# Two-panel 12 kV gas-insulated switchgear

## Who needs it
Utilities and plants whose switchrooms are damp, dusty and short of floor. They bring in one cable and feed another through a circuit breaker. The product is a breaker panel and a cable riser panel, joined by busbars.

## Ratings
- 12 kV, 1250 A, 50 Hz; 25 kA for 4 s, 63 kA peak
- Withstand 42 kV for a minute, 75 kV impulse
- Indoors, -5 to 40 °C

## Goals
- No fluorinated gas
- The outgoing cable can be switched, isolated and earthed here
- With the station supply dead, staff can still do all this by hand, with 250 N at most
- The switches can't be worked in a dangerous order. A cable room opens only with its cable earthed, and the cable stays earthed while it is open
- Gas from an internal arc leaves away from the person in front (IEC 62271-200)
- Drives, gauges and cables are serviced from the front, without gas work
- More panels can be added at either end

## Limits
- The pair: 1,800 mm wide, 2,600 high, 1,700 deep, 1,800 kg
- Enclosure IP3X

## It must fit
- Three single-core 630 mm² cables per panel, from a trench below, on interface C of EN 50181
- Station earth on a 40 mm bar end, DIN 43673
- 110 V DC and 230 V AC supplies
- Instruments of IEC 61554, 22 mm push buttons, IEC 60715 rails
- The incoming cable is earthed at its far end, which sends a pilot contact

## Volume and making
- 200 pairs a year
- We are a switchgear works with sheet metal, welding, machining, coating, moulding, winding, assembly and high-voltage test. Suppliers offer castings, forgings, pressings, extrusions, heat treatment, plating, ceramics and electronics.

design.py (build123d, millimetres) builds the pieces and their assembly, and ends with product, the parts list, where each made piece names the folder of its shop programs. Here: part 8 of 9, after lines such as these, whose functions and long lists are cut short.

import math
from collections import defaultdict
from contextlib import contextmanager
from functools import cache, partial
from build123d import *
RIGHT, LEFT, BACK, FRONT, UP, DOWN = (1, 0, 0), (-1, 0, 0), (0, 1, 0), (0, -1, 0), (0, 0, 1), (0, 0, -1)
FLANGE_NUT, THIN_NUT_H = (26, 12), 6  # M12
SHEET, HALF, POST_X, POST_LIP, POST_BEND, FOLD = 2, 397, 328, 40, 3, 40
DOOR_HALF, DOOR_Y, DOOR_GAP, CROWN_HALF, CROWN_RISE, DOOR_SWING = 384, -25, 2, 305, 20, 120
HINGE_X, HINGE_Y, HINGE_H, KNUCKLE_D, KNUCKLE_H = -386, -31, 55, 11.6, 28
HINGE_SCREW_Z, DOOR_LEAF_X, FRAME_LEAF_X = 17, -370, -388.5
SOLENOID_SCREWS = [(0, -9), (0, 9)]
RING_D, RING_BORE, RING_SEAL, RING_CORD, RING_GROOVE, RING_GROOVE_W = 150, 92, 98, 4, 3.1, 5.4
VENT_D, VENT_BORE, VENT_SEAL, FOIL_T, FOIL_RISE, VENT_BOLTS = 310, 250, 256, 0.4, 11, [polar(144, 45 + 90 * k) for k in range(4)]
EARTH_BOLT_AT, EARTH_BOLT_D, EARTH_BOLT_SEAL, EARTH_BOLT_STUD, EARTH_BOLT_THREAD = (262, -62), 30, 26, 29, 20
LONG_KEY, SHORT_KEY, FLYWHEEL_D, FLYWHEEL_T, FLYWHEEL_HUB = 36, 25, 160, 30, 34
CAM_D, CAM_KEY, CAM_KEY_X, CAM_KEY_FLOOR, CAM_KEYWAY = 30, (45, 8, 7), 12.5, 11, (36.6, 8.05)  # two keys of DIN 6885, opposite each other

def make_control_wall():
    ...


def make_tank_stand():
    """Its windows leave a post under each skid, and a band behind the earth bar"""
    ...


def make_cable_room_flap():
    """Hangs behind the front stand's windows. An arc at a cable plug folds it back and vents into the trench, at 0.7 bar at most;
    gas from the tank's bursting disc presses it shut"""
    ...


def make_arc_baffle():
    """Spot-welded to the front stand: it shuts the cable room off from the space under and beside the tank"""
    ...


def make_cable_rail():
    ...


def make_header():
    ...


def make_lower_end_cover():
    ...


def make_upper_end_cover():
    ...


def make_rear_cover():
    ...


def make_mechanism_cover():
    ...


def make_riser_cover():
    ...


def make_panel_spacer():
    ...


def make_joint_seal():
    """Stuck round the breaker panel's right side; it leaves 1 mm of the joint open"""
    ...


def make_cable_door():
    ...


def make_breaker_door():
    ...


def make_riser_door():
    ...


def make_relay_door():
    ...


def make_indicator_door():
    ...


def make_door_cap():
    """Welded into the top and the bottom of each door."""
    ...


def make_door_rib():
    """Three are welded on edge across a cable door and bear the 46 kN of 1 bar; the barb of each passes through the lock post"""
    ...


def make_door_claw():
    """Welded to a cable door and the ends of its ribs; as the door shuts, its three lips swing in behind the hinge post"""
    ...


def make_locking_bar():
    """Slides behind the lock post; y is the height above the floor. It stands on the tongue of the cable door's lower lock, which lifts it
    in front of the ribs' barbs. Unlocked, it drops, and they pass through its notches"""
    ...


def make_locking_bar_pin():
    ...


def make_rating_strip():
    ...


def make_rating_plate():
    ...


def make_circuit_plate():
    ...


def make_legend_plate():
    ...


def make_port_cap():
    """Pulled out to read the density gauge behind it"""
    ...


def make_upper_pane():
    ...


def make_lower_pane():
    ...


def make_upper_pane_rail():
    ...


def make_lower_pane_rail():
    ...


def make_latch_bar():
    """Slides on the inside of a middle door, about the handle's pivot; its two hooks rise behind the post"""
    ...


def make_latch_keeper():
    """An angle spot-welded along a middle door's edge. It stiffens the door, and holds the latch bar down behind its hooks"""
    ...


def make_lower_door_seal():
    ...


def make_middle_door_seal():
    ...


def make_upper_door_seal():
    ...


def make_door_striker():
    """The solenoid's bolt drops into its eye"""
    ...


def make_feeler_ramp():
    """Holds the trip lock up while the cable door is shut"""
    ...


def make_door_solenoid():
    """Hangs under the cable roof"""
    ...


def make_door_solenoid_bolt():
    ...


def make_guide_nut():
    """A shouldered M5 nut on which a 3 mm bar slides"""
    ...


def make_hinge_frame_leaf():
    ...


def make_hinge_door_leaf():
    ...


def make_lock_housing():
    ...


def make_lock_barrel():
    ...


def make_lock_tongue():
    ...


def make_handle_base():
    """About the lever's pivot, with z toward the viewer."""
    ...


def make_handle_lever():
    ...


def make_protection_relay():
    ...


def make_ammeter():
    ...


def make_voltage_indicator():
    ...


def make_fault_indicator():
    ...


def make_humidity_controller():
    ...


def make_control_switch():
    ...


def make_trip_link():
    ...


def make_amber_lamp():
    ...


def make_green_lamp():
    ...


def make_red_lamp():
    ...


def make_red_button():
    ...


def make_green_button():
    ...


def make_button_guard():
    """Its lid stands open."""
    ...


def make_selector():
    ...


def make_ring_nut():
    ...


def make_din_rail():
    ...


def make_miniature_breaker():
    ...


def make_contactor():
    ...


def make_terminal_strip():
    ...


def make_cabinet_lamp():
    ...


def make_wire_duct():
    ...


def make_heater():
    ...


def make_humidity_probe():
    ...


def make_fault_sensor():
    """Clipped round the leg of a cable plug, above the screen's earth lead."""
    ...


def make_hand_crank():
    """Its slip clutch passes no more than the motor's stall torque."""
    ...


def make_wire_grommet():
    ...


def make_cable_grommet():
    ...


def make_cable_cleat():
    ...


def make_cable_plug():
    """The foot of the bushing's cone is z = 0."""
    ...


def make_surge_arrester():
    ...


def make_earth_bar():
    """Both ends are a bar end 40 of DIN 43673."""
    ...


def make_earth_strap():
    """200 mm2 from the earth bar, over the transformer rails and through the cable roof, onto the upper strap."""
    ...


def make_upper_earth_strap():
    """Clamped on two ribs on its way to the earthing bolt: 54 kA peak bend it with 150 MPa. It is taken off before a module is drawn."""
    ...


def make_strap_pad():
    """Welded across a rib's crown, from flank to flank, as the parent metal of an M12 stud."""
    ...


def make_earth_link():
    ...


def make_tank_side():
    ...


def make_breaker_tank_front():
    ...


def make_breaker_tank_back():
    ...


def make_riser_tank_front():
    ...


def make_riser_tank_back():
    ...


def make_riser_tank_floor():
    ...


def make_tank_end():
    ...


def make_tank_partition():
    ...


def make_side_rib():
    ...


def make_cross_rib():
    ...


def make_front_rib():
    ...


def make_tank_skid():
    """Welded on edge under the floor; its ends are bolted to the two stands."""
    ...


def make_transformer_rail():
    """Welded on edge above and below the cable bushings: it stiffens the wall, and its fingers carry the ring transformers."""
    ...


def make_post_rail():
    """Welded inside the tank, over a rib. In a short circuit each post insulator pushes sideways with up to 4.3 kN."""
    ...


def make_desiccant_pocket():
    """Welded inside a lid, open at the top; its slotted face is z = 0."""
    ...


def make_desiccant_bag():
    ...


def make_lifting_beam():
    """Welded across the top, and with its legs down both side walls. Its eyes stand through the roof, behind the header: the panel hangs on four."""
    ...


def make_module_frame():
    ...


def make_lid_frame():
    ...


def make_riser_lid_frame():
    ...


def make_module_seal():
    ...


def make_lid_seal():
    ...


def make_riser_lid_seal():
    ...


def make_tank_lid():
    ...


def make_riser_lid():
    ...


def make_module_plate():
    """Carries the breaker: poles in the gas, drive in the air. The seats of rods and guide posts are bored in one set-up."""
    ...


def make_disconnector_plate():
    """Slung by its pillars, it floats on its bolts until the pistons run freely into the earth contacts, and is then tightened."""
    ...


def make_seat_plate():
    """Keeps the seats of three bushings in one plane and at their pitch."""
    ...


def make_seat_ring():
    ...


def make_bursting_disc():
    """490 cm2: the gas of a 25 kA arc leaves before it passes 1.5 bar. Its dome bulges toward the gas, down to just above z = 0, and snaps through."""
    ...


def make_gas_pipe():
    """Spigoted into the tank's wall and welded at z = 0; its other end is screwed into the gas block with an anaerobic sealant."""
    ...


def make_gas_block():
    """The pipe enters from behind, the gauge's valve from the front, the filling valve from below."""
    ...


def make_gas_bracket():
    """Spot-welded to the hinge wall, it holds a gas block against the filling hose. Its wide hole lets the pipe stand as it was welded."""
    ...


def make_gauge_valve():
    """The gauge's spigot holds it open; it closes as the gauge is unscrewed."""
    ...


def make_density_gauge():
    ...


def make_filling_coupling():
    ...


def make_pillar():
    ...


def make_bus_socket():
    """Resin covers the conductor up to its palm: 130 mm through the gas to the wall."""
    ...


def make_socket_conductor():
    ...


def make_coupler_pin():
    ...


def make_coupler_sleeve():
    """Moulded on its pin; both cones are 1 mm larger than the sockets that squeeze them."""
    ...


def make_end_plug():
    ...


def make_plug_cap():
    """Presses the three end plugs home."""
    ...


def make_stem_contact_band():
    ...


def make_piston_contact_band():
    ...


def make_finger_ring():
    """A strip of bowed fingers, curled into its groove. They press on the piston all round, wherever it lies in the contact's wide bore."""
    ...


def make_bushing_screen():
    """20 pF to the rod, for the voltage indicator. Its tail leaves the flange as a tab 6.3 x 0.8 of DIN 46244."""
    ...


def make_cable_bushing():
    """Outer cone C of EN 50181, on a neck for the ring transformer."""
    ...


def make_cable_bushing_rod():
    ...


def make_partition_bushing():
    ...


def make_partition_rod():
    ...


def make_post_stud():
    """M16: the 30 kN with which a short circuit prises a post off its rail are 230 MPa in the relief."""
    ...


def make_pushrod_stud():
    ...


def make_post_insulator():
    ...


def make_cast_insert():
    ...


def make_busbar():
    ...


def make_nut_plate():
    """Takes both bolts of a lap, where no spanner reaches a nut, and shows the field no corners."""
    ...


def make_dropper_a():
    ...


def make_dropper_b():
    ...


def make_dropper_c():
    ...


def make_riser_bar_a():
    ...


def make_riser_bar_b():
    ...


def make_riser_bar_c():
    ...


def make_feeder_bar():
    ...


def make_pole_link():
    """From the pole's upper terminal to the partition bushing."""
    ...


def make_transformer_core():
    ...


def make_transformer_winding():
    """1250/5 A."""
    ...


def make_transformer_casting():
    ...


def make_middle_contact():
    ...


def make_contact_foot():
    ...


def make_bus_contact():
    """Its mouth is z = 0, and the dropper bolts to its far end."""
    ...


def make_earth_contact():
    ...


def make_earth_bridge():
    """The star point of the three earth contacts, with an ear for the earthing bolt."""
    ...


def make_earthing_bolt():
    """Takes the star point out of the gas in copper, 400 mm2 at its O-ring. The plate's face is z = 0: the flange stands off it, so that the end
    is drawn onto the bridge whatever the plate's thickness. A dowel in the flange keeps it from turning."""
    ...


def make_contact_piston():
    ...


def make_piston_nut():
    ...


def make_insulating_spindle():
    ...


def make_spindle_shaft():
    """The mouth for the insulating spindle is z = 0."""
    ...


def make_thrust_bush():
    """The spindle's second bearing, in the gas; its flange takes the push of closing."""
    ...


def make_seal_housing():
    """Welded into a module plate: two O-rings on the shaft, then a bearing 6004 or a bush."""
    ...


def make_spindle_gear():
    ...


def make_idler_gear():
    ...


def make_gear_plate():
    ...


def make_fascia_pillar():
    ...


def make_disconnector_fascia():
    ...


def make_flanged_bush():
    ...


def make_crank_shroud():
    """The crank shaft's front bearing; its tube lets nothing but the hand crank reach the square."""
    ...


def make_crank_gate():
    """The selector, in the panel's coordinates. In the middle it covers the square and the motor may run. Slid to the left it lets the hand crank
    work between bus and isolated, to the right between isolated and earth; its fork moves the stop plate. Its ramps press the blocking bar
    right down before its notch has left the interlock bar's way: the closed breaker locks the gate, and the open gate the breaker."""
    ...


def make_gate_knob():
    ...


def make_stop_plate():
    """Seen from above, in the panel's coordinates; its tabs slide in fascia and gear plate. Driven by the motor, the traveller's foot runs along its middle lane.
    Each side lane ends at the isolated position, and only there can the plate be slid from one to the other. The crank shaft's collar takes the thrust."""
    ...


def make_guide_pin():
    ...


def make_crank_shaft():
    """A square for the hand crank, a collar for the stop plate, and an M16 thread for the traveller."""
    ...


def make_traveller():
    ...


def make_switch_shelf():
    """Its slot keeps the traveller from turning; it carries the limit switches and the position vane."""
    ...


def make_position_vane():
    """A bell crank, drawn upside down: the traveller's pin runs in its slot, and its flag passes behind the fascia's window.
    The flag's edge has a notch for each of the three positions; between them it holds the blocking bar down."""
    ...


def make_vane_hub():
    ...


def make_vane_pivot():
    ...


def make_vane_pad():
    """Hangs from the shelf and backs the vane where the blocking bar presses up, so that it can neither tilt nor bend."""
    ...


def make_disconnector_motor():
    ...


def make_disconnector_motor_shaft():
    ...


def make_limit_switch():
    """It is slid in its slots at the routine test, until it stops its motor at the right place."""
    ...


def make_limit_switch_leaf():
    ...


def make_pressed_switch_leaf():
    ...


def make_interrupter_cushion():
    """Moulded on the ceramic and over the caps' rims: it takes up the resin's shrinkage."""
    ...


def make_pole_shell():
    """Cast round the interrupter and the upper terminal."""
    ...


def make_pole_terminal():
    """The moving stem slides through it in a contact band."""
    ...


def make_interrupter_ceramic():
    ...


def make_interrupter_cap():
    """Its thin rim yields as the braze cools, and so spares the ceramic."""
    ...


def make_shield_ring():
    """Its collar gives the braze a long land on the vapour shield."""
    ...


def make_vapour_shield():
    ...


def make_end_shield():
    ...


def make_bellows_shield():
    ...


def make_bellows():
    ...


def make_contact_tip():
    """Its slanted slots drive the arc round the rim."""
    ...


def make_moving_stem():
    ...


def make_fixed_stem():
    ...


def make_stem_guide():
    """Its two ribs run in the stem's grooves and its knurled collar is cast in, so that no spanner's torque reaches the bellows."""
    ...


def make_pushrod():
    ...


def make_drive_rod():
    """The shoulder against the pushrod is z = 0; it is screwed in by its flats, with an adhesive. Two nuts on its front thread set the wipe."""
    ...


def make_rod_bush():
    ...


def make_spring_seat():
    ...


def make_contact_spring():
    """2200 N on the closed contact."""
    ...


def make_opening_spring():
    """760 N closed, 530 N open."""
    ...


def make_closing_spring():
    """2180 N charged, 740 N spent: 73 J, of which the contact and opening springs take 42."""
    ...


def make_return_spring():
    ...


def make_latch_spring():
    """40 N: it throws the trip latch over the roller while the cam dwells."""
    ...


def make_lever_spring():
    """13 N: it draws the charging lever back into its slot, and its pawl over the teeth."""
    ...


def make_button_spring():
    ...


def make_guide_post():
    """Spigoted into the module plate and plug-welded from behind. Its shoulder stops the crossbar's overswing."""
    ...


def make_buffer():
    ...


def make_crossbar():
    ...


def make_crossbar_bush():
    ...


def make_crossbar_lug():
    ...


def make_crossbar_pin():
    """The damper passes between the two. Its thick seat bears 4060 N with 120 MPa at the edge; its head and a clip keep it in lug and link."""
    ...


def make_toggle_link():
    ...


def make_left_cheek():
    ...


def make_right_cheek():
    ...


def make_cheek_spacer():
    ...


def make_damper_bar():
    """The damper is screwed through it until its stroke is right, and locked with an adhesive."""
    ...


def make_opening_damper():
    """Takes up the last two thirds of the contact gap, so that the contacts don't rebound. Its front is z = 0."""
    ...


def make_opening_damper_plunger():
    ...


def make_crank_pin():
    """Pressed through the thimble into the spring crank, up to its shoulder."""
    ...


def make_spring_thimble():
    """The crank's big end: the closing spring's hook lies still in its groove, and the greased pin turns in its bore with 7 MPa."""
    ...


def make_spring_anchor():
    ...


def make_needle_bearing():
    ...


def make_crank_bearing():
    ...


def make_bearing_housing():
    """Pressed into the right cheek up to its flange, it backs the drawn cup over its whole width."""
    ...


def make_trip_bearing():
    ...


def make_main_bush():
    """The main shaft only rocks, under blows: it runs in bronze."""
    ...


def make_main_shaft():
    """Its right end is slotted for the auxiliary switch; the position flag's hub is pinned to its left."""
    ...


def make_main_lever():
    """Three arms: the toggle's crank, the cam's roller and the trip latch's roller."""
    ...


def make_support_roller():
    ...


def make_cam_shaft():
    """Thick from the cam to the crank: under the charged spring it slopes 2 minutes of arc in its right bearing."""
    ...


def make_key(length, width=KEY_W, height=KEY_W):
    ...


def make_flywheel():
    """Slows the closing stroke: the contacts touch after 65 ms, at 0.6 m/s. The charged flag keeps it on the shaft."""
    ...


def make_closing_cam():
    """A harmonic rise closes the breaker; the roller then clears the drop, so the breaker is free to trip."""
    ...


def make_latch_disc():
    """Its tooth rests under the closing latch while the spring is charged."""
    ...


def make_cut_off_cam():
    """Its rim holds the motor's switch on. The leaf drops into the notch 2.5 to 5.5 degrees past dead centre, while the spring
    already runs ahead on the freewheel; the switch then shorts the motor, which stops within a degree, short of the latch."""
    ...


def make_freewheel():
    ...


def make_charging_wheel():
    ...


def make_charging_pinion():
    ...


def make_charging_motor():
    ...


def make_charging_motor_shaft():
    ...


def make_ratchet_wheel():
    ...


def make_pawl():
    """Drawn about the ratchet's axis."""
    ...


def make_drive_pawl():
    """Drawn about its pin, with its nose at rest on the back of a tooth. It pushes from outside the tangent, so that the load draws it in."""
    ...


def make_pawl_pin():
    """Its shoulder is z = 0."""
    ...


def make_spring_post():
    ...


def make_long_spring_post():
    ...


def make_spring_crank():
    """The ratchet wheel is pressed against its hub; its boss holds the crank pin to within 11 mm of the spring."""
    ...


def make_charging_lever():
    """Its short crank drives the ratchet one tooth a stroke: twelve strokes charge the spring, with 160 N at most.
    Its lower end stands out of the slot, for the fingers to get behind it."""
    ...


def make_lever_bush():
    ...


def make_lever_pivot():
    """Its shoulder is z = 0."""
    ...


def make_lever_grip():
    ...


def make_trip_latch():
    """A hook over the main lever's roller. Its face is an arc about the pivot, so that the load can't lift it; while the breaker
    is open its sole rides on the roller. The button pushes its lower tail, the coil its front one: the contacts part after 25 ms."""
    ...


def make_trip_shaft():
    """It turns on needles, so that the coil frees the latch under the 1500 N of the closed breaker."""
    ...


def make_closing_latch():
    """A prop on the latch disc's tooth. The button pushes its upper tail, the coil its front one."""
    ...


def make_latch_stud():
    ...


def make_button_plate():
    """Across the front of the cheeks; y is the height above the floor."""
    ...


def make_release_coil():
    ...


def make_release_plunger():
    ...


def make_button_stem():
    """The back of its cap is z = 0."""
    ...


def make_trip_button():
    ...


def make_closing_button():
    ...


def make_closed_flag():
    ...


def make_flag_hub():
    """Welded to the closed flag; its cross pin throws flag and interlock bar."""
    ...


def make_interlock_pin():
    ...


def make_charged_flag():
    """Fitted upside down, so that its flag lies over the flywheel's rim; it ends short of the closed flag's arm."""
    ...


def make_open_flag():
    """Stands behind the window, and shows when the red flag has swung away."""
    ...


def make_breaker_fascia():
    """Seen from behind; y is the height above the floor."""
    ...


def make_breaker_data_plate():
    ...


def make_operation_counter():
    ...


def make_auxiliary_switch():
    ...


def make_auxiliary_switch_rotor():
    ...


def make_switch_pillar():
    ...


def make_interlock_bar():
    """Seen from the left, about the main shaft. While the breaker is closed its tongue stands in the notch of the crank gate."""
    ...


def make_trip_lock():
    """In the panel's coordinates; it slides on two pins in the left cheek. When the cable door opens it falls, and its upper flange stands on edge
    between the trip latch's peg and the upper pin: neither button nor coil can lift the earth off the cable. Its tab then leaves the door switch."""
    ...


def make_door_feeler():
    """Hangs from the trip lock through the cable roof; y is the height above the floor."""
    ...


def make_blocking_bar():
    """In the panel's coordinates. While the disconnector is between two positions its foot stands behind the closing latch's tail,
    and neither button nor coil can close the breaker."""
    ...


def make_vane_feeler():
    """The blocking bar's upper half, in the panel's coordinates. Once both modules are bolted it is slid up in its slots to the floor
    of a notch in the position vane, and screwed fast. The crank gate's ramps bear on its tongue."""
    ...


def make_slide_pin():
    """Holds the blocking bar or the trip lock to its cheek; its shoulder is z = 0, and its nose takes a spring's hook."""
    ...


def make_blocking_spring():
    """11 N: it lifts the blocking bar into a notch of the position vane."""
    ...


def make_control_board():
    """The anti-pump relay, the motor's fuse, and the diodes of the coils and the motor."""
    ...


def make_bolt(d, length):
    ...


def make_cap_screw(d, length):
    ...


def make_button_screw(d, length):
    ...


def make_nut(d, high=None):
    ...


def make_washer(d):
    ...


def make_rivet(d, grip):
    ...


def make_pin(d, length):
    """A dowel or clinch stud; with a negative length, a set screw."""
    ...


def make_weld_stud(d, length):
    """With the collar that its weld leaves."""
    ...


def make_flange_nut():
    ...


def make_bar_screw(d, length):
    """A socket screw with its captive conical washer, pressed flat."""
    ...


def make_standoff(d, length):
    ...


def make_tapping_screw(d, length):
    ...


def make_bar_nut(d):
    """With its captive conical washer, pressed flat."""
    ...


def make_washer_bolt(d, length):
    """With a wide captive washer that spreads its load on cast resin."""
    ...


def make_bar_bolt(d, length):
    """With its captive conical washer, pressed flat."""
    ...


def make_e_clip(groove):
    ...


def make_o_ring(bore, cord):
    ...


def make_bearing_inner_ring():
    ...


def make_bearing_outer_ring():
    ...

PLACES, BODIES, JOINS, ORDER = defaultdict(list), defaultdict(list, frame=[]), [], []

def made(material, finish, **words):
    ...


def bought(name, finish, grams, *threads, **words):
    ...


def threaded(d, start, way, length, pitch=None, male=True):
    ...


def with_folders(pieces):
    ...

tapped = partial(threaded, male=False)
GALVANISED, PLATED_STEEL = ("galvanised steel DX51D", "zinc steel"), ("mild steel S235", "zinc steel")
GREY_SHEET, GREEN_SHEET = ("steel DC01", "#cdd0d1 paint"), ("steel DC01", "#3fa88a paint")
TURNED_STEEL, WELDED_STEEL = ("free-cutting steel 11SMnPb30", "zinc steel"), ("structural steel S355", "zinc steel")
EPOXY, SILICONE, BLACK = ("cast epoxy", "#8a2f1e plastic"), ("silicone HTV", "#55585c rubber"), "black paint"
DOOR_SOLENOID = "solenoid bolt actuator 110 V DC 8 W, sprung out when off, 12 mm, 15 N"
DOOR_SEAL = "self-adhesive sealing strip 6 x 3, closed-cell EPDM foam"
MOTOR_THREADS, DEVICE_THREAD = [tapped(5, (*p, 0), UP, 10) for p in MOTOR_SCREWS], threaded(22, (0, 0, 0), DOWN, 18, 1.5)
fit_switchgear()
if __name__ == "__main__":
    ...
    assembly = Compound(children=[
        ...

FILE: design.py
        *[place * make_control_wall() for place in PLACES["Control wall"]],  # Control wall
        *[place * make_tank_stand() for place in PLACES["Tank stand"]],  # Tank stand
        *[place * make_arc_baffle() for place in PLACES["Arc baffle"]],  # Arc baffle
        *[place * make_cable_room_flap() for place in PLACES["Cable room flap"]],  # Cable room flap
        *[place * make_cable_rail() for place in PLACES["Cable rail"]],  # Cable rail
        *[place * make_header() for place in PLACES["Header"]],  # Header
        *[place * make_lower_end_cover() for place in PLACES["Lower end cover"]],  # Lower end cover
        *[place * make_upper_end_cover() for place in PLACES["Upper end cover"]],  # Upper end cover
        *[place * make_rear_cover() for place in PLACES["Rear cover"]],  # Rear cover
        *[place * make_mechanism_cover() for place in PLACES["Mechanism cover"]],  # Mechanism cover
        *[place * make_riser_cover() for place in PLACES["Riser cover"]],  # Riser cover
        *[place * make_panel_spacer() for place in PLACES["Panel spacer"]],  # Panel spacer
        *[place * make_joint_seal() for place in PLACES["Joint seal"]],  # Joint seal
        *[place * make_cable_door() for place in PLACES["Cable door"]],  # Cable door
        *[place * make_breaker_door() for place in PLACES["Breaker door"]],  # Breaker door
        *[place * make_riser_door() for place in PLACES["Riser door"]],  # Riser door
        *[place * make_relay_door() for place in PLACES["Relay door"]],  # Relay door
        *[place * make_indicator_door() for place in PLACES["Indicator door"]],  # Indicator door
        *[place * make_door_cap() for place in PLACES["Door cap"]],  # Door cap
        *[place * make_door_rib() for place in PLACES["Door rib"]],  # Door rib
        *[place * make_door_claw() for place in PLACES["Door claw"]],  # Door claw
        *[place * make_locking_bar() for place in PLACES["Locking bar"]],  # Locking bar
        *[place * make_locking_bar_pin() for place in PLACES["Locking bar pin"]],  # Locking bar pin
        *[place * make_rating_strip() for place in PLACES["Rating strip"]],  # Rating strip
        *[place * make_rating_plate() for place in PLACES["Rating plate"]],  # Rating plate
        *[place * make_circuit_plate() for place in PLACES["Circuit plate"]],  # Circuit plate
        *[place * make_legend_plate() for place in PLACES["Legend plate"]],  # Legend plate
        *[place * make_port_cap() for place in PLACES["Port cap"]],  # Port cap
        *[place * make_upper_pane() for place in PLACES["Upper pane"]],  # Upper pane
        *[place * make_lower_pane() for place in PLACES["Lower pane"]],  # Lower pane
        *[place * make_upper_pane_rail() for place in PLACES["Upper pane rail"]],  # Upper pane rail
        *[place * make_lower_pane_rail() for place in PLACES["Lower pane rail"]],  # Lower pane rail
        *[place * make_latch_bar() for place in PLACES["Latch bar"]],  # Latch bar
        *[place * make_latch_keeper() for place in PLACES["Latch keeper"]],  # Latch keeper
        *[place * make_lower_door_seal() for place in PLACES["Lower door seal"]],  # Lower door seal
        *[place * make_middle_door_seal() for place in PLACES["Middle door seal"]],  # Middle door seal
        *[place * make_upper_door_seal() for place in PLACES["Upper door seal"]],  # Upper door seal
        *[place * make_door_striker() for place in PLACES["Door striker"]],  # Door striker
        *[place * make_feeler_ramp() for place in PLACES["Feeler ramp"]],  # Feeler ramp
        *[place * make_door_solenoid() for place in PLACES["Door solenoid"]],  # Door solenoid
        *[place * make_door_solenoid_bolt() for place in PLACES["Door solenoid bolt"]],  # Door solenoid bolt
        *[place * make_guide_nut() for place in PLACES["Guide nut"]],  # Guide nut
        *[place * make_hinge_frame_leaf() for place in PLACES["Hinge frame leaf"]],  # Hinge frame leaf
        *[place * make_hinge_door_leaf() for place in PLACES["Hinge door leaf"]],  # Hinge door leaf
        *[place * make_lock_housing() for place in PLACES["Lock housing"]],  # Lock housing
        *[place * make_lock_barrel() for place in PLACES["Lock barrel"]],  # Lock barrel
        *[place * make_lock_tongue() for place in PLACES["Lock tongue"]],  # Lock tongue
        *[place * make_handle_base() for place in PLACES["Handle base"]],  # Handle base
        *[place * make_handle_lever() for place in PLACES["Handle lever"]],  # Handle lever
        *[place * make_protection_relay() for place in PLACES["Protection relay"]],  # Protection relay
        *[place * make_ammeter() for place in PLACES["Ammeter"]],  # Ammeter
        *[place * make_voltage_indicator() for place in PLACES["Voltage indicator"]],  # Voltage indicator
        *[place * make_fault_indicator() for place in PLACES["Fault indicator"]],  # Fault indicator
        *[place * make_humidity_controller() for place in PLACES["Humidity controller"]],  # Humidity controller
        *[place * make_control_switch() for place in PLACES["Control switch"]],  # Control switch
        *[place * make_trip_link() for place in PLACES["Trip link"]],  # Trip link
        *[place * make_amber_lamp() for place in PLACES["Amber lamp"]],  # Amber lamp
        *[place * make_green_lamp() for place in PLACES["Green lamp"]],  # Green lamp
        *[place * make_red_lamp() for place in PLACES["Red lamp"]],  # Red lamp
        *[place * make_red_button() for place in PLACES["Red button"]],  # Red button
        *[place * make_green_button() for place in PLACES["Green button"]],  # Green button
        *[place * make_button_guard() for place in PLACES["Button guard"]],  # Button guard
        *[place * make_selector() for place in PLACES["Selector"]],  # Selector
        *[place * make_ring_nut() for place in PLACES["Ring nut"]],  # Ring nut
        *[place * make_din_rail() for place in PLACES["DIN rail"]],  # DIN rail
        *[place * make_miniature_breaker() for place in PLACES["Miniature breaker"]],  # Miniature breaker
        *[place * make_contactor() for place in PLACES["Contactor"]],  # Contactor
        *[place * make_terminal_strip() for place in PLACES["Terminal strip"]],  # Terminal strip
        *[place * make_cabinet_lamp() for place in PLACES["Cabinet lamp"]],  # Cabinet lamp
        *[place * make_wire_duct() for place in PLACES["Wire duct"]],  # Wire duct
        *[place * make_heater() for place in PLACES["Heater"]],  # Heater
        *[place * make_humidity_probe() for place in PLACES["Humidity probe"]],  # Humidity probe
        *[place * make_fault_sensor() for place in PLACES["Fault sensor"]],  # Fault sensor
        *[place * make_hand_crank() for place in PLACES["Hand crank"]],  # Hand crank
        *[place * make_wire_grommet() for place in PLACES["Wire grommet"]],  # Wire grommet
        *[place * make_cable_grommet() for place in PLACES["Cable grommet"]],  # Cable grommet
        *[place * make_cable_cleat() for place in PLACES["Cable cleat"]],  # Cable cleat
        *[place * make_cable_plug() for place in PLACES["Cable plug"]],  # Cable plug
        *[place * make_surge_arrester() for place in PLACES["Surge arrester"]],  # Surge arrester
        *[place * make_earth_bar() for place in PLACES["Earth bar"]],  # Earth bar
        *[place * make_earth_link() for place in PLACES["Earth link"]],  # Earth link
        *[place * make_earth_strap() for place in PLACES["Earth strap"]],  # Earth strap
        *[place * make_upper_earth_strap() for place in PLACES["Upper earth strap"]],  # Upper earth strap
        *[place * make_tank_side() for place in PLACES["Tank side"]],  # Tank side
        *[place * make_breaker_tank_front() for place in PLACES["Breaker tank front"]],  # Breaker tank front
        *[place * make_breaker_tank_back() for place in PLACES["Breaker tank back"]],  # Breaker tank back
        *[place * make_riser_tank_front() for place in PLACES["Riser tank front"]],  # Riser tank front
        *[place * make_riser_tank_back() for place in PLACES["Riser tank back"]],  # Riser tank back
        *[place * make_tank_end() for place in PLACES["Tank end"]],  # Tank end
        *[place * make_riser_tank_floor() for place in PLACES["Riser tank floor"]],  # Riser tank floor
        *[place * make_tank_partition() for place in PLACES["Tank partition"]],  # Tank partition
        *[place * make_side_rib() for place in PLACES["Side rib"]],  # Side rib
        *[place * make_cross_rib() for place in PLACES["Cross rib"]],  # Cross rib
        *[place * make_front_rib() for place in PLACES["Front rib"]],  # Front rib
        *[place * make_strap_pad() for place in PLACES["Strap pad"]],  # Strap pad
        *[place * make_tank_skid() for place in PLACES["Tank skid"]],  # Tank skid
        *[place * make_transformer_rail() for place in PLACES["Transformer rail"]],  # Transformer rail
        *[place * make_post_rail() for place in PLACES["Post rail"]],  # Post rail
        *[place * make_desiccant_pocket() for place in PLACES["Desiccant pocket"]],  # Desiccant pocket
        *[place * make_desiccant_bag() for place in PLACES["Desiccant bag"]],  # Desiccant bag
        *[place * make_lifting_beam() for place in PLACES["Lifting beam"]],  # Lifting beam
        *[place * make_module_frame() for place in PLACES["Module frame"]],  # Module frame
        *[place * make_lid_frame() for place in PLACES["Lid frame"]],  # Lid frame
        *[place * make_riser_lid_frame() for place in PLACES["Riser lid frame"]],  # Riser lid frame
        *[place * make_module_seal() for place in PLACES["Module seal"]],  # Module seal
        *[place * make_lid_seal() for place in PLACES["Lid seal"]],  # Lid seal
        *[place * make_riser_lid_seal() for place in PLACES["Riser lid seal"]],  # Riser lid seal
        *[place * make_tank_lid() for place in PLACES["Tank lid"]],  # Tank lid
        *[place * make_riser_lid() for place in PLACES["Riser lid"]],  # Riser lid
        *[place * make_module_plate() for place in PLACES["Module plate"]],  # Module plate
        *[place * make_disconnector_plate() for place in PLACES["Disconnector plate"]],  # Disconnector plate
        *[place * make_seat_ring() for place in PLACES["Seat ring"]],  # Seat ring
        *[place * make_seat_plate() for place in PLACES["Seat plate"]],  # Seat plate
        *[place * make_bursting_disc() for place in PLACES["Bursting disc"]],  # Bursting disc
        *[place * make_gas_pipe() for place in PLACES["Gas pipe"]],  # Gas pipe
        *[place * make_gas_block() for place in PLACES["Gas block"]],  # Gas block
        *[place * make_gas_bracket() for place in PLACES["Gas bracket"]],  # Gas bracket
        *[place * make_gauge_valve() for place in PLACES["Gauge valve"]],  # Gauge valve
        *[place * make_density_gauge() for place in PLACES["Density gauge"]],  # Density gauge
        *[place * make_filling_coupling() for place in PLACES["Filling coupling"]],  # Filling coupling
        *[place * make_pillar() for place in PLACES["Pillar"]],  # Pillar
        *[place * make_bus_socket() for place in PLACES["Bus socket"]],  # Bus socket
        *[place * make_socket_conductor() for place in PLACES["Socket conductor"]],  # Socket conductor
        *[place * make_coupler_pin() for place in PLACES["Coupler pin"]],  # Coupler pin

        *[place * make_coupler_sleeve() for place in PLACES["Coupler sleeve"]],  # Coupler sleeve
        *[place * make_end_plug() for place in PLACES["End plug"]],  # End plug
        *[place * make_plug_cap() for place in PLACES["Plug cap"]],  # Plug cap
        *[place * make_stem_contact_band() for place in PLACES["Stem contact band"]],  # Stem contact band
        *[place * make_piston_contact_band() for place in PLACES["Piston contact band"]],  # Piston contact band
        *[place * make_finger_ring() for place in PLACES["Finger ring"]],  # Finger ring
        *[place * make_cable_bushing() for place in PLACES["Cable bushing"]],  # Cable bushing
        *[place * make_cable_bushing_rod() for place in PLACES["Cable bushing rod"]],  # Cable bushing rod
        *[place * make_bushing_screen() for place in PLACES["Bushing screen"]],  # Bushing screen
        *[place * make_partition_bushing() for place in PLACES["Partition bushing"]],  # Partition bushing
        *[place * make_partition_rod() for place in PLACES["Partition rod"]],  # Partition rod
        *[place * make_post_insulator() for place in PLACES["Post insulator"]],  # Post insulator
        *[place * make_cast_insert() for place in PLACES["Cast insert"]],  # Cast insert
        *[place * make_post_stud() for place in PLACES["Post stud"]],  # Post stud
        *[place * make_pushrod_stud() for place in PLACES["Pushrod stud"]],  # Pushrod stud
        *[place * make_busbar() for place in PLACES["Busbar"]],  # Busbar
        *[place * make_nut_plate() for place in PLACES["Nut plate"]],  # Nut plate
        *[place * make_dropper_a() for place in PLACES["Dropper A"]],  # Dropper A
        *[place * make_dropper_b() for place in PLACES["Dropper B"]],  # Dropper B
        *[place * make_dropper_c() for place in PLACES["Dropper C"]],  # Dropper C
        *[place * make_riser_bar_a() for place in PLACES["Riser bar A"]],  # Riser bar A
        *[place * make_riser_bar_b() for place in PLACES["Riser bar B"]],  # Riser bar B
        *[place * make_riser_bar_c() for place in PLACES["Riser bar C"]],  # Riser bar C
        *[place * make_feeder_bar() for place in PLACES["Feeder bar"]],  # Feeder bar
        *[place * make_pole_link() for place in PLACES["Pole link"]],  # Pole link
        *[place * make_transformer_core() for place in PLACES["Transformer core"]],  # Transformer core
        *[place * make_transformer_winding() for place in PLACES["Transformer winding"]],  # Transformer winding
        *[place * make_transformer_casting() for place in PLACES["Transformer casting"]],  # Transformer casting
        *[place * make_middle_contact() for place in PLACES["Middle contact"]],  # Middle contact
        *[place * make_contact_foot() for place in PLACES["Contact foot"]],  # Contact foot
        *[place * make_bus_contact() for place in PLACES["Bus contact"]],  # Bus contact
        *[place * make_earth_contact() for place in PLACES["Earth contact"]],  # Earth contact
        *[place * make_earth_bridge() for place in PLACES["Earth bridge"]],  # Earth bridge
        *[place * make_earthing_bolt() for place in PLACES["Earthing bolt"]],  # Earthing bolt
        *[place * make_contact_piston() for place in PLACES["Contact piston"]],  # Contact piston
        *[place * make_piston_nut() for place in PLACES["Piston nut"]],  # Piston nut
        *[place * make_insulating_spindle() for place in PLACES["Insulating spindle"]],  # Insulating spindle
        *[place * make_spindle_shaft() for place in PLACES["Spindle shaft"]],  # Spindle shaft
        *[place * make_thrust_bush() for place in PLACES["Thrust bush"]],  # Thrust bush
        *[place * make_seal_housing() for place in PLACES["Seal housing"]],  # Seal housing
        *[place * make_spindle_gear() for place in PLACES["Spindle gear"]],  # Spindle gear
        *[place * make_idler_gear() for place in PLACES["Idler gear"]],  # Idler gear
        *[place * make_gear_plate() for place in PLACES["Gear plate"]],  # Gear plate
        *[place * make_fascia_pillar() for place in PLACES["Fascia pillar"]],  # Fascia pillar
        *[place * make_disconnector_fascia() for place in PLACES["Disconnector fascia"]],  # Disconnector fascia
        *[place * make_flanged_bush() for place in PLACES["Flanged bush"]],  # Flanged bush
        *[place * make_crank_shroud() for place in PLACES["Crank shroud"]],  # Crank shroud
        *[place * make_crank_gate() for place in PLACES["Crank gate"]],  # Crank gate
        *[place * make_gate_knob() for place in PLACES["Gate knob"]],  # Gate knob
        *[place * make_stop_plate() for place in PLACES["Stop plate"]],  # Stop plate
        *[place * make_guide_pin() for place in PLACES["Guide pin"]],  # Guide pin
        *[place * make_crank_shaft() for place in PLACES["Crank shaft"]],  # Crank shaft
        *[place * make_traveller() for place in PLACES["Traveller"]],  # Traveller
        *[place * make_switch_shelf() for place in PLACES["Switch shelf"]],  # Switch shelf
        *[place * make_position_vane() for place in PLACES["Position vane"]],  # Position vane
        *[place * make_vane_hub() for place in PLACES["Vane hub"]],  # Vane hub
        *[place * make_vane_pivot() for place in PLACES["Vane pivot"]],  # Vane pivot
        *[place * make_vane_pad() for place in PLACES["Vane pad"]],  # Vane pad
        *[place * make_disconnector_motor() for place in PLACES["Disconnector motor"]],  # Disconnector motor
        *[place * make_disconnector_motor_shaft() for place in PLACES["Disconnector motor shaft"]],  # Disconnector motor shaft
        *[place * make_limit_switch() for place in PLACES["Limit switch"]],  # Limit switch
        *[place * make_limit_switch_leaf() for place in PLACES["Limit switch leaf"]],  # Limit switch leaf
        *[place * make_pressed_switch_leaf() for place in PLACES["Pressed switch leaf"]],  # Pressed switch leaf
        *[place * make_pole_shell() for place in PLACES["Pole shell"]],  # Pole shell
        *[place * make_interrupter_cushion() for place in PLACES["Interrupter cushion"]],  # Interrupter cushion
        *[place * make_pole_terminal() for place in PLACES["Pole terminal"]],  # Pole terminal
        *[place * make_interrupter_ceramic() for place in PLACES["Interrupter ceramic"]],  # Interrupter ceramic
        *[place * make_interrupter_cap() for place in PLACES["Interrupter cap"]],  # Interrupter cap
        *[place * make_shield_ring() for place in PLACES["Shield ring"]],  # Shield ring
        *[place * make_vapour_shield() for place in PLACES["Vapour shield"]],  # Vapour shield
        *[place * make_end_shield() for place in PLACES["End shield"]],  # End shield
        *[place * make_bellows_shield() for place in PLACES["Bellows shield"]],  # Bellows shield
        *[place * make_bellows() for place in PLACES["Bellows"]],  # Bellows
        *[place * make_contact_tip() for place in PLACES["Contact tip"]],  # Contact tip
        *[place * make_moving_stem() for place in PLACES["Moving stem"]],  # Moving stem
        *[place * make_fixed_stem() for place in PLACES["Fixed stem"]],  # Fixed stem
        *[place * make_stem_guide() for place in PLACES["Stem guide"]],  # Stem guide
        *[place * make_pushrod() for place in PLACES["Pushrod"]],  # Pushrod
        *[place * make_drive_rod() for place in PLACES["Drive rod"]],  # Drive rod
        *[place * make_rod_bush() for place in PLACES["Rod bush"]],  # Rod bush
        *[place * make_spring_seat() for place in PLACES["Spring seat"]],  # Spring seat
        *[place * make_contact_spring() for place in PLACES["Contact spring"]],  # Contact spring
        *[place * make_opening_spring() for place in PLACES["Opening spring"]],  # Opening spring
        *[place * make_closing_spring() for place in PLACES["Closing spring"]],  # Closing spring
        *[place * make_return_spring() for place in PLACES["Return spring"]],  # Return spring
        *[place * make_latch_spring() for place in PLACES["Latch spring"]],  # Latch spring
        *[place * make_lever_spring() for place in PLACES["Lever spring"]],  # Lever spring
        *[place * make_button_spring() for place in PLACES["Button spring"]],  # Button spring
        *[place * make_guide_post() for place in PLACES["Guide post"]],  # Guide post
        *[place * make_buffer() for place in PLACES["Buffer"]],  # Buffer
        *[place * make_crossbar() for place in PLACES["Crossbar"]],  # Crossbar
        *[place * make_crossbar_bush() for place in PLACES["Crossbar bush"]],  # Crossbar bush
        *[place * make_crossbar_lug() for place in PLACES["Crossbar lug"]],  # Crossbar lug
        *[place * make_crossbar_pin() for place in PLACES["Crossbar pin"]],  # Crossbar pin
        *[place * make_toggle_link() for place in PLACES["Toggle link"]],  # Toggle link
        *[place * make_left_cheek() for place in PLACES["Left cheek"]],  # Left cheek
        *[place * make_right_cheek() for place in PLACES["Right cheek"]],  # Right cheek
        *[place * make_cheek_spacer() for place in PLACES["Cheek spacer"]],  # Cheek spacer
        *[place * make_damper_bar() for place in PLACES["Damper bar"]],  # Damper bar
        *[place * make_opening_damper() for place in PLACES["Opening damper"]],  # Opening damper
        *[place * make_opening_damper_plunger() for place in PLACES["Opening damper plunger"]],  # Opening damper plunger
        *[place * make_spring_anchor() for place in PLACES["Spring anchor"]],  # Spring anchor
        *[place * make_needle_bearing() for place in PLACES["Needle bearing"]],  # Needle bearing
        *[place * make_crank_bearing() for place in PLACES["Crank bearing"]],  # Crank bearing
        *[place * make_bearing_housing() for place in PLACES["Bearing housing"]],  # Bearing housing
        *[place * make_trip_bearing() for place in PLACES["Trip bearing"]],  # Trip bearing
        *[place * make_main_bush() for place in PLACES["Main bush"]],  # Main bush
        *[place * make_main_shaft() for place in PLACES["Main shaft"]],  # Main shaft
        *[place * make_main_lever() for place in PLACES["Main lever"]],  # Main lever
        *[place * make_support_roller() for place in PLACES["Cam roller"]],  # Cam roller
        *[place * make_support_roller() for place in PLACES["Latch roller"]],  # Latch roller
        *[place * make_cam_shaft() for place in PLACES["Cam shaft"]],  # Cam shaft
        *[place * make_key(*CAM_KEY) for place in PLACES["Cam key"]],  # Cam key
        *[place * make_key(SHORT_KEY) for place in PLACES["Crank key"]],  # Crank key
        *[place * make_key(LONG_KEY) for place in PLACES["Flywheel key"]],  # Flywheel key
        *[place * make_flywheel() for place in PLACES["Flywheel"]],  # Flywheel
        *[place * make_closing_cam() for place in PLACES["Closing cam"]],  # Closing cam
        *[place * make_latch_disc() for place in PLACES["Latch disc"]],  # Latch disc
        *[place * make_cut_off_cam() for place in PLACES["Cut-off cam"]],  # Cut-off cam
        *[place * make_freewheel() for place in PLACES["Freewheel"]],  # Freewheel
        *[place * make_charging_wheel() for place in PLACES["Charging wheel"]],  # Charging wheel
        *[place * make_charging_pinion() for place in PLACES["Charging pinion"]],  # Charging pinion
        *[place * make_charging_motor() for place in PLACES["Charging motor"]],  # Charging motor
        *[place * make_charging_motor_shaft() for place in PLACES["Charging motor shaft"]],  # Charging motor shaft
        *[place * make_ratchet_wheel() for place in PLACES["Ratchet wheel"]],  # Ratchet wheel
        *[place * make_pawl() for place in PLACES["Pawl"]],  # Pawl
        *[place * make_drive_pawl() for place in PLACES["Drive pawl"]],  # Drive pawl
        *[place * make_pawl_pin() for place in PLACES["Pawl pin"]],  # Pawl pin
        *[place * make_spring_post() for place in PLACES["Spring post"]],  # Spring post
        *[place * make_long_spring_post() for place in PLACES["Long spring post"]],  # Long spring post
        *[place * make_spring_crank() for place in PLACES["Spring crank"]],  # Spring crank
        *[place * make_crank_pin() for place in PLACES["Crank pin"]],  # Crank pin
        *[place * make_spring_thimble() for place in PLACES["Spring thimble"]],  # Spring thimble
        *[place * make_charging_lever() for place in PLACES["Charging lever"]],  # Charging lever
        *[place * make_lever_grip() for place in PLACES["Lever grip"]],  # Lever grip
        *[place * make_lever_bush() for place in PLACES["Lever bush"]],  # Lever bush
        *[place * make_lever_pivot() for place in PLACES["Lever pivot"]],  # Lever pivot
        *[place * make_trip_latch() for place in PLACES["Trip latch"]],  # Trip latch
        *[place * make_trip_shaft() for place in PLACES["Trip shaft"]],  # Trip shaft
        *[place * make_closing_latch() for place in PLACES["Closing latch"]],  # Closing latch
        *[place * make_latch_stud() for place in PLACES["Latch stud"]],  # Latch stud
        *[place * make_button_plate() for place in PLACES["Button plate"]],  # Button plate
        *[place * make_release_coil() for place in PLACES["Release coil"]],  # Release coil
        *[place * make_release_plunger() for place in PLACES["Release plunger"]],  # Release plunger
        *[place * make_button_stem() for place in PLACES["Button stem"]],  # Button stem
        *[place * make_trip_button() for place in PLACES["Trip button"]],  # Trip button
        *[place * make_closing_button() for place in PLACES["Closing button"]],  # Closing button
        *[place * make_closed_flag() for place in PLACES["Closed flag"]],  # Closed flag
        *[place * make_flag_hub() for place in PLACES["Flag hub"]],  # Flag hub
        *[place * make_interlock_pin() for place in PLACES["Interlock pin"]],  # Interlock pin
        *[place * make_charged_flag() for place in PLACES["Charged flag"]],  # Charged flag
        *[place * make_open_flag() for place in PLACES["Open flag"]],  # Open flag
        *[place * make_breaker_fascia() for place in PLACES["Breaker fascia"]],  # Breaker fascia
        *[place * make_breaker_data_plate() for place in PLACES["Breaker data plate"]],  # Breaker data plate
        *[place * make_operation_counter() for place in PLACES["Operation counter"]],  # Operation counter
        *[place * make_auxiliary_switch() for place in PLACES["Auxiliary switch"]],  # Auxiliary switch
        *[place * make_auxiliary_switch_rotor() for place in PLACES["Auxiliary switch rotor"]],  # Auxiliary switch rotor
        *[place * make_switch_pillar() for place in PLACES["Switch pillar"]],  # Switch pillar
        *[place * make_interlock_bar() for place in PLACES["Interlock bar"]],  # Interlock bar
        *[place * make_trip_lock() for place in PLACES["Trip lock"]],  # Trip lock
        *[place * make_door_feeler() for place in PLACES["Door feeler"]],  # Door feeler
        *[place * make_blocking_bar() for place in PLACES["Blocking bar"]],  # Blocking bar
        *[place * make_vane_feeler() for place in PLACES["Vane feeler"]],  # Vane feeler
        *[place * make_slide_pin() for place in PLACES["Slide pin"]],  # Slide pin
        *[place * make_blocking_spring() for place in PLACES["Blocking spring"]],  # Blocking spring
        *[place * make_control_board() for place in PLACES["Control board"]],  # Control board
        *[place * make_bar_nut(12) for place in PLACES["Bar nut M12"]],  # Bar nut M12
        *[place * make_bar_nut(16) for place in PLACES["Bar nut M16"]],  # Bar nut M16
        *[place * make_bar_bolt(12, 25) for place in PLACES["Bar bolt M12x25"]],  # Bar bolt M12x25
        *[place * make_bar_bolt(12, 40) for place in PLACES["Bar bolt M12x40"]],  # Bar bolt M12x40
        *[place * make_bar_bolt(12, 50) for place in PLACES["Bar bolt M12x50"]],  # Bar bolt M12x50
        *[place * make_bar_bolt(16, 35) for place in PLACES["Bar bolt M16x35"]],  # Bar bolt M16x35
        *[place * make_bearing_inner_ring() for place in PLACES["Bearing inner ring"]],  # Bearing inner ring
        *[place * make_bearing_outer_ring() for place in PLACES["Bearing outer ring"]],  # Bearing outer ring
        *[place * make_bolt(8, 16) for place in PLACES["Bolt M8x16"]],  # Bolt M8x16
        *[place * make_bolt(8, 20) for place in PLACES["Bolt M8x20"]],  # Bolt M8x20
        *[place * make_bolt(8, 25) for place in PLACES["Bolt M8x25"]],  # Bolt M8x25
        *[place * make_bolt(10, 20) for place in PLACES["Bolt M10x20"]],  # Bolt M10x20
        *[place * make_bolt(12, 25) for place in PLACES["Bolt M12x25"]],  # Bolt M12x25
        *[place * make_button_screw(3, 6) for place in PLACES["Button screw M3x6"]],  # Button screw M3x6
        *[place * make_button_screw(4, 8) for place in PLACES["Button screw M4x8"]],  # Button screw M4x8
        *[place * make_button_screw(5, 12) for place in PLACES["Button screw M5x12"]],  # Button screw M5x12
        *[place * make_button_screw(5, 14) for place in PLACES["Button screw M5x14"]],  # Button screw M5x14
        *[place * make_button_screw(6, 12) for place in PLACES["Button screw M6x12"]],  # Button screw M6x12
        *[place * make_cap_screw(3, 16) for place in PLACES["Cap screw M3x16"]],  # Cap screw M3x16
        *[place * make_cap_screw(4, 8) for place in PLACES["Cap screw M4x8"]],  # Cap screw M4x8
        *[place * make_cap_screw(4, 10) for place in PLACES["Cap screw M4x10"]],  # Cap screw M4x10
        *[place * make_cap_screw(5, 16) for place in PLACES["Cap screw M5x16"]],  # Cap screw M5x16
        *[place * make_cap_screw(12, 50) for place in PLACES["Cap screw M12x50"]],  # Cap screw M12x50
        *[place * make_bar_screw(16, 40) for place in PLACES["Bar screw M16x40"]],  # Bar screw M16x40
        *[place * make_pin(4, 12) for place in PLACES["Clinch stud M4x12"]],  # Clinch stud M4x12
        *[place * make_pin(5, 20) for place in PLACES["Dowel 5x20"]],  # Dowel 5x20
        *[place * make_pin(5, 28) for place in PLACES["Dowel 5x28"]],  # Dowel 5x28
        *[place * make_pin(5, 32) for place in PLACES["Dowel 5x32"]],  # Dowel 5x32
        *[place * make_pin(6, 12) for place in PLACES["Dowel 6x12"]],  # Dowel 6x12
        *[place * make_pin(8, 14) for place in PLACES["Dowel 8x14"]],  # Dowel 8x14
        *[place * make_pin(8, 24) for place in PLACES["Dowel 8x24"]],  # Dowel 8x24
        *[place * make_pin(8, 36) for place in PLACES["Dowel 8x36"]],  # Dowel 8x36
        *[place * make_pin(8, 50) for place in PLACES["Dowel 8x50"]],  # Dowel 8x50
        *[place * make_pin(8, 60) for place in PLACES["Dowel 8x60"]],  # Dowel 8x60
        *[place * make_pin(12, 60) for place in PLACES["Dowel 12x60"]],  # Dowel 12x60
        *[place * make_e_clip(6) for place in PLACES["E-clip 6"]],  # E-clip 6
        *[place * make_e_clip(8) for place in PLACES["E-clip 8"]],  # E-clip 8
        *[place * make_flange_nut() for place in PLACES["Lock nut M12"]],  # Lock nut M12
        *[place * make_flange_nut() for place in PLACES["Flange nut M12"]],  # Flange nut M12
        *[place * make_nut(4) for place in PLACES["Nut M4"]],  # Nut M4
        *[place * make_nut(8) for place in PLACES["Nut M8"]],  # Nut M8
        *[place * make_nut(10) for place in PLACES["Nut M10"]],  # Nut M10
        *[place * make_o_ring(20, 2.5) for place in PLACES["O-ring 20x2.5"]],  # O-ring 20x2.5
        *[place * make_o_ring(EARTH_BOLT_SEAL, 2.5) for place in PLACES["O-ring 26x2.5"]],  # O-ring 26x2.5
        *[place * make_o_ring(98, 4) for place in PLACES["O-ring 98x4"]],  # O-ring 98x4
        *[place * make_o_ring(VENT_SEAL, RING_CORD) for place in PLACES["O-ring 256x4"]],  # O-ring 256x4
        *[place * make_rivet(3, 3) for place in PLACES["Rivet 3x3"]],  # Rivet 3x3
        *[place * make_rivet(5, 3) for place in PLACES["Rivet 5x3"]],  # Rivet 5x3
        *[place * make_rivet(5, 4) for place in PLACES["Rivet 5x4"]],  # Rivet 5x4
        *[place * make_rivet(5, 5) for place in PLACES["Rivet 5x5"]],  # Rivet 5x5
        *[place * make_rivet(5, 5.5) for place in PLACES["Rivet 5x5.5"]],  # Rivet 5x5.5
        *[place * make_rivet(5, 7) for place in PLACES["Rivet 5x7"]],  # Rivet 5x7
        *[place * make_pin(6, -8) for place in PLACES["Set screw M6x8"]],  # Set screw M6x8
        *[place * make_standoff(3, 16) for place in PLACES["Standoff M3x16"]],  # Standoff M3x16
        *[place * make_standoff(4, 35) for place in PLACES["Standoff M4x35"]],  # Standoff M4x35
        *[place * make_standoff(6, 18) for place in PLACES["Standoff M6x18"]],  # Standoff M6x18
        *[place * make_tapping_screw(4.8, 13) for place in PLACES["Tapping screw 4.8x13"]],  # Tapping screw 4.8x13
        *[place * make_washer(8) for place in PLACES["Washer M8"]],  # Washer M8
        *[place * make_nut(12, THIN_NUT_H) for place in PLACES["Thin nut M12"]],  # Thin nut M12
        *[place * make_washer_bolt(8, 25) for place in PLACES["Washer bolt M8x25"]],  # Washer bolt M8x25
        *[place * make_washer_bolt(6, 35) for place in PLACES["Washer bolt M6x35"]],  # Washer bolt M6x35
        *[place * make_bar_nut(10) for place in PLACES["Washer nut M10"]],  # Washer nut M10
        *[place * make_weld_stud(10, 35) for place in PLACES["Weld stud M10x35"]],  # Weld stud M10x35
        *[place * make_weld_stud(12, 35) for place in PLACES["Weld stud M12x35"]],  # Weld stud M12x35
    ])

    product = {
        "name": "Gas-insulated switchgear 12 kV 1250 A: breaker panel and riser panel",
        "yearly": 200,
        "pieces": with_folders({
            "Hinge wall": made(*GALVANISED),
            "Lock wall": made(*GALVANISED),
            "Left rear wall": made(*GALVANISED),
            "Right rear wall": made(*GALVANISED),
            "Floor": made(*GALVANISED),
            "Gland plate": made("aluminium 5052-H32", "aluminium"),
            "Front gland plate": made("aluminium 5052-H32", "aluminium"),
            "Roof": made(*GALVANISED),
            "Relief flap": made(*GALVANISED),
            "Control floor": made(*GALVANISED),
            "Cable roof": made(*GALVANISED),
            "Control wall": made(*GALVANISED),
            "Tank stand": made(*GALVANISED),
            "Arc baffle": made(*GALVANISED),
            "Cable room flap": made("aluminium 5052-H32", "aluminium"),
            "Cable rail": made(*GALVANISED),
            "Header": made(*GREEN_SHEET),
            "Lower end cover": made(*GREY_SHEET),
            "Upper end cover": made(*GREY_SHEET),
            "Rear cover": made(*GREY_SHEET),
            "Mechanism cover": made(*GREY_SHEET),
            "Riser cover": made(*GREY_SHEET),
            "Panel spacer": made(*TURNED_STEEL),
            "Joint seal": bought("self-adhesive strip 12 x 5, solid rubber EPDM, 70 Shore A", "black rubber", 520, material="rubber EPDM"),
            "Cable door": made(*GREY_SHEET),
            "Breaker door": made(*GREY_SHEET),
            "Riser door": made(*GREY_SHEET),
            "Relay door": made(*GREY_SHEET),
            "Indicator door": made(*GREY_SHEET),
            "Door cap": made(*GREY_SHEET),
            "Door rib": made(WELDED_STEEL[0], GREY_SHEET[1]),
            "Door claw": made(WELDED_STEEL[0], GREY_SHEET[1]),
            "Locking bar": made(*PLATED_STEEL),
            "Locking bar pin": made(*TURNED_STEEL),
            "Rating strip": made(*GREEN_SHEET),
            "Rating plate": made("stainless steel 304", "#75675c paint"),
            "Circuit plate": made("aluminium 5052-H32", "#d9dad2 paint"),
            "Legend plate": made("ABS", "#e4e5e3 plastic"),
            "Port cap": made("acetal (POM)", "black plastic"),
            "Upper pane": made("soda-lime glass", "clear"),
            "Lower pane": made("soda-lime glass", "clear"),
            "Upper pane rail": made(*GREY_SHEET),
            "Lower pane rail": made(*GREY_SHEET),
            "Latch bar": made(*PLATED_STEEL),
            "Latch keeper": made(*GREY_SHEET),
            "Lower door seal": bought(DOOR_SEAL, "black rubber", 8, material="foam"),
            "Middle door seal": bought(DOOR_SEAL, "black rubber", 12, material="foam"),
            "Upper door seal": bought(DOOR_SEAL, "black rubber", 7, material="foam"),
            "Door striker": made(*GREY_SHEET),
            "Feeler ramp": made(*GREY_SHEET),
            "Door solenoid": bought(DOOR_SOLENOID, "zinc steel", 240, *[tapped(4, (*p, 0), DOWN, 8) for p in SOLENOID_SCREWS]),
            "Door solenoid bolt": bought(DOOR_SOLENOID, "steel", 35),
            "Guide nut": made("brass C360", "brass"),
            "Hinge frame leaf": bought("corner hinge 55 mm, 120 degrees, die-cast zinc", BLACK, 45, tapped(4, (FRAME_LEAF_X - HINGE_X, -HINGE_Y, HINGE_SCREW_Z), FRONT, 8)),
            "Hinge door leaf": bought("corner hinge 55 mm, 120 degrees, die-cast zinc", BLACK, 55, tapped(4, (DOOR_LEAF_X - HINGE_X, DOOR_Y - HINGE_Y, HINGE_SCREW_Z), FRONT, 7.5)),
            "Lock housing": bought("quarter-turn lock M22, double-bit key", BLACK, 40, threaded(22, (0, 0, 0), DOWN, 20, 1.5)),
            "Lock barrel": bought("quarter-turn lock M22, double-bit key", BLACK, 25, tapped(6, (0, 0, DOOR_Y - SHEET), UP, 9)),
            "Lock tongue": bought("tongue 25 mm for a quarter-turn lock, with its captive M6 screw", "zinc steel", 15, threaded(6, (0, 0, 0), DOWN, 8)),
            "Handle base": bought("lift handle 190 mm with lock, die-cast zinc", BLACK, 120),
            "Handle lever": bought("lift handle 190 mm with lock, die-cast zinc", BLACK, 210),
            "Protection relay": bought("feeder protection relay 110 V DC 10 W, 5 A inputs", "#f2f3f5 plastic", 2200),
            "Ammeter": bought("moving-iron ammeter 72 x 72, 1250/5 A", "white plastic", 200),
            "Voltage indicator": bought("capacitive voltage indicator 12 kV, 110 V DC 2 W", "#45484d plastic", 180),
            "Fault indicator": bought("short-circuit and earth fault indicator, 110 V DC 1 W", "#6d6d6d plastic", 160),
            "Humidity controller": bought("heater thermostat and humidity controller 48 x 48, 230 V 2 W", "#e9eef5 plastic", 140),
            "Control switch": bought("cam switch 48 x 48, local and remote, 10 A", "#d5d5d5 plastic", 120),
            "Trip link": bought("trip circuit isolating link 10 A", "#efeadb plastic", 20),
            "Amber lamp": bought("pilot lamp 22 mm, amber LED 110 V 1 W", "#f0a020 plastic", 20, DEVICE_THREAD),
            "Green lamp": bought("pilot lamp 22 mm, green LED 110 V 1 W", "#14935f plastic", 20, DEVICE_THREAD),
            "Red lamp": bought("pilot lamp 22 mm, red LED 110 V 1 W", "#c0182c plastic", 20, DEVICE_THREAD),
            "Red button": bought("push button 22 mm, red, 110 V 3 A", "#d9566b plastic", 35, DEVICE_THREAD),
            "Green button": bought("push button 22 mm, green, 110 V 3 A", "#4fb893 plastic", 35, DEVICE_THREAD),
            "Button guard": bought("sealable guard for a 22 mm push button, polycarbonate", "#eeeeec plastic", 6),
            "Selector": bought("selector switch 22 mm, two positions, 110 V 3 A", "black plastic", 40, DEVICE_THREAD),
            "Ring nut": bought("panel nut M22 x 1.5", "zinc steel", 8, tapped(22, (0, 0, 0), UP, 5, 1.5)),
            "DIN rail": bought("top-hat rail 35 x 7.5 of IEC 60715, 650 long", "zinc steel", 210),
            "Miniature breaker": bought("miniature circuit breaker, 2 poles, C6, 250 V, with rail clip", "white plastic", 230),
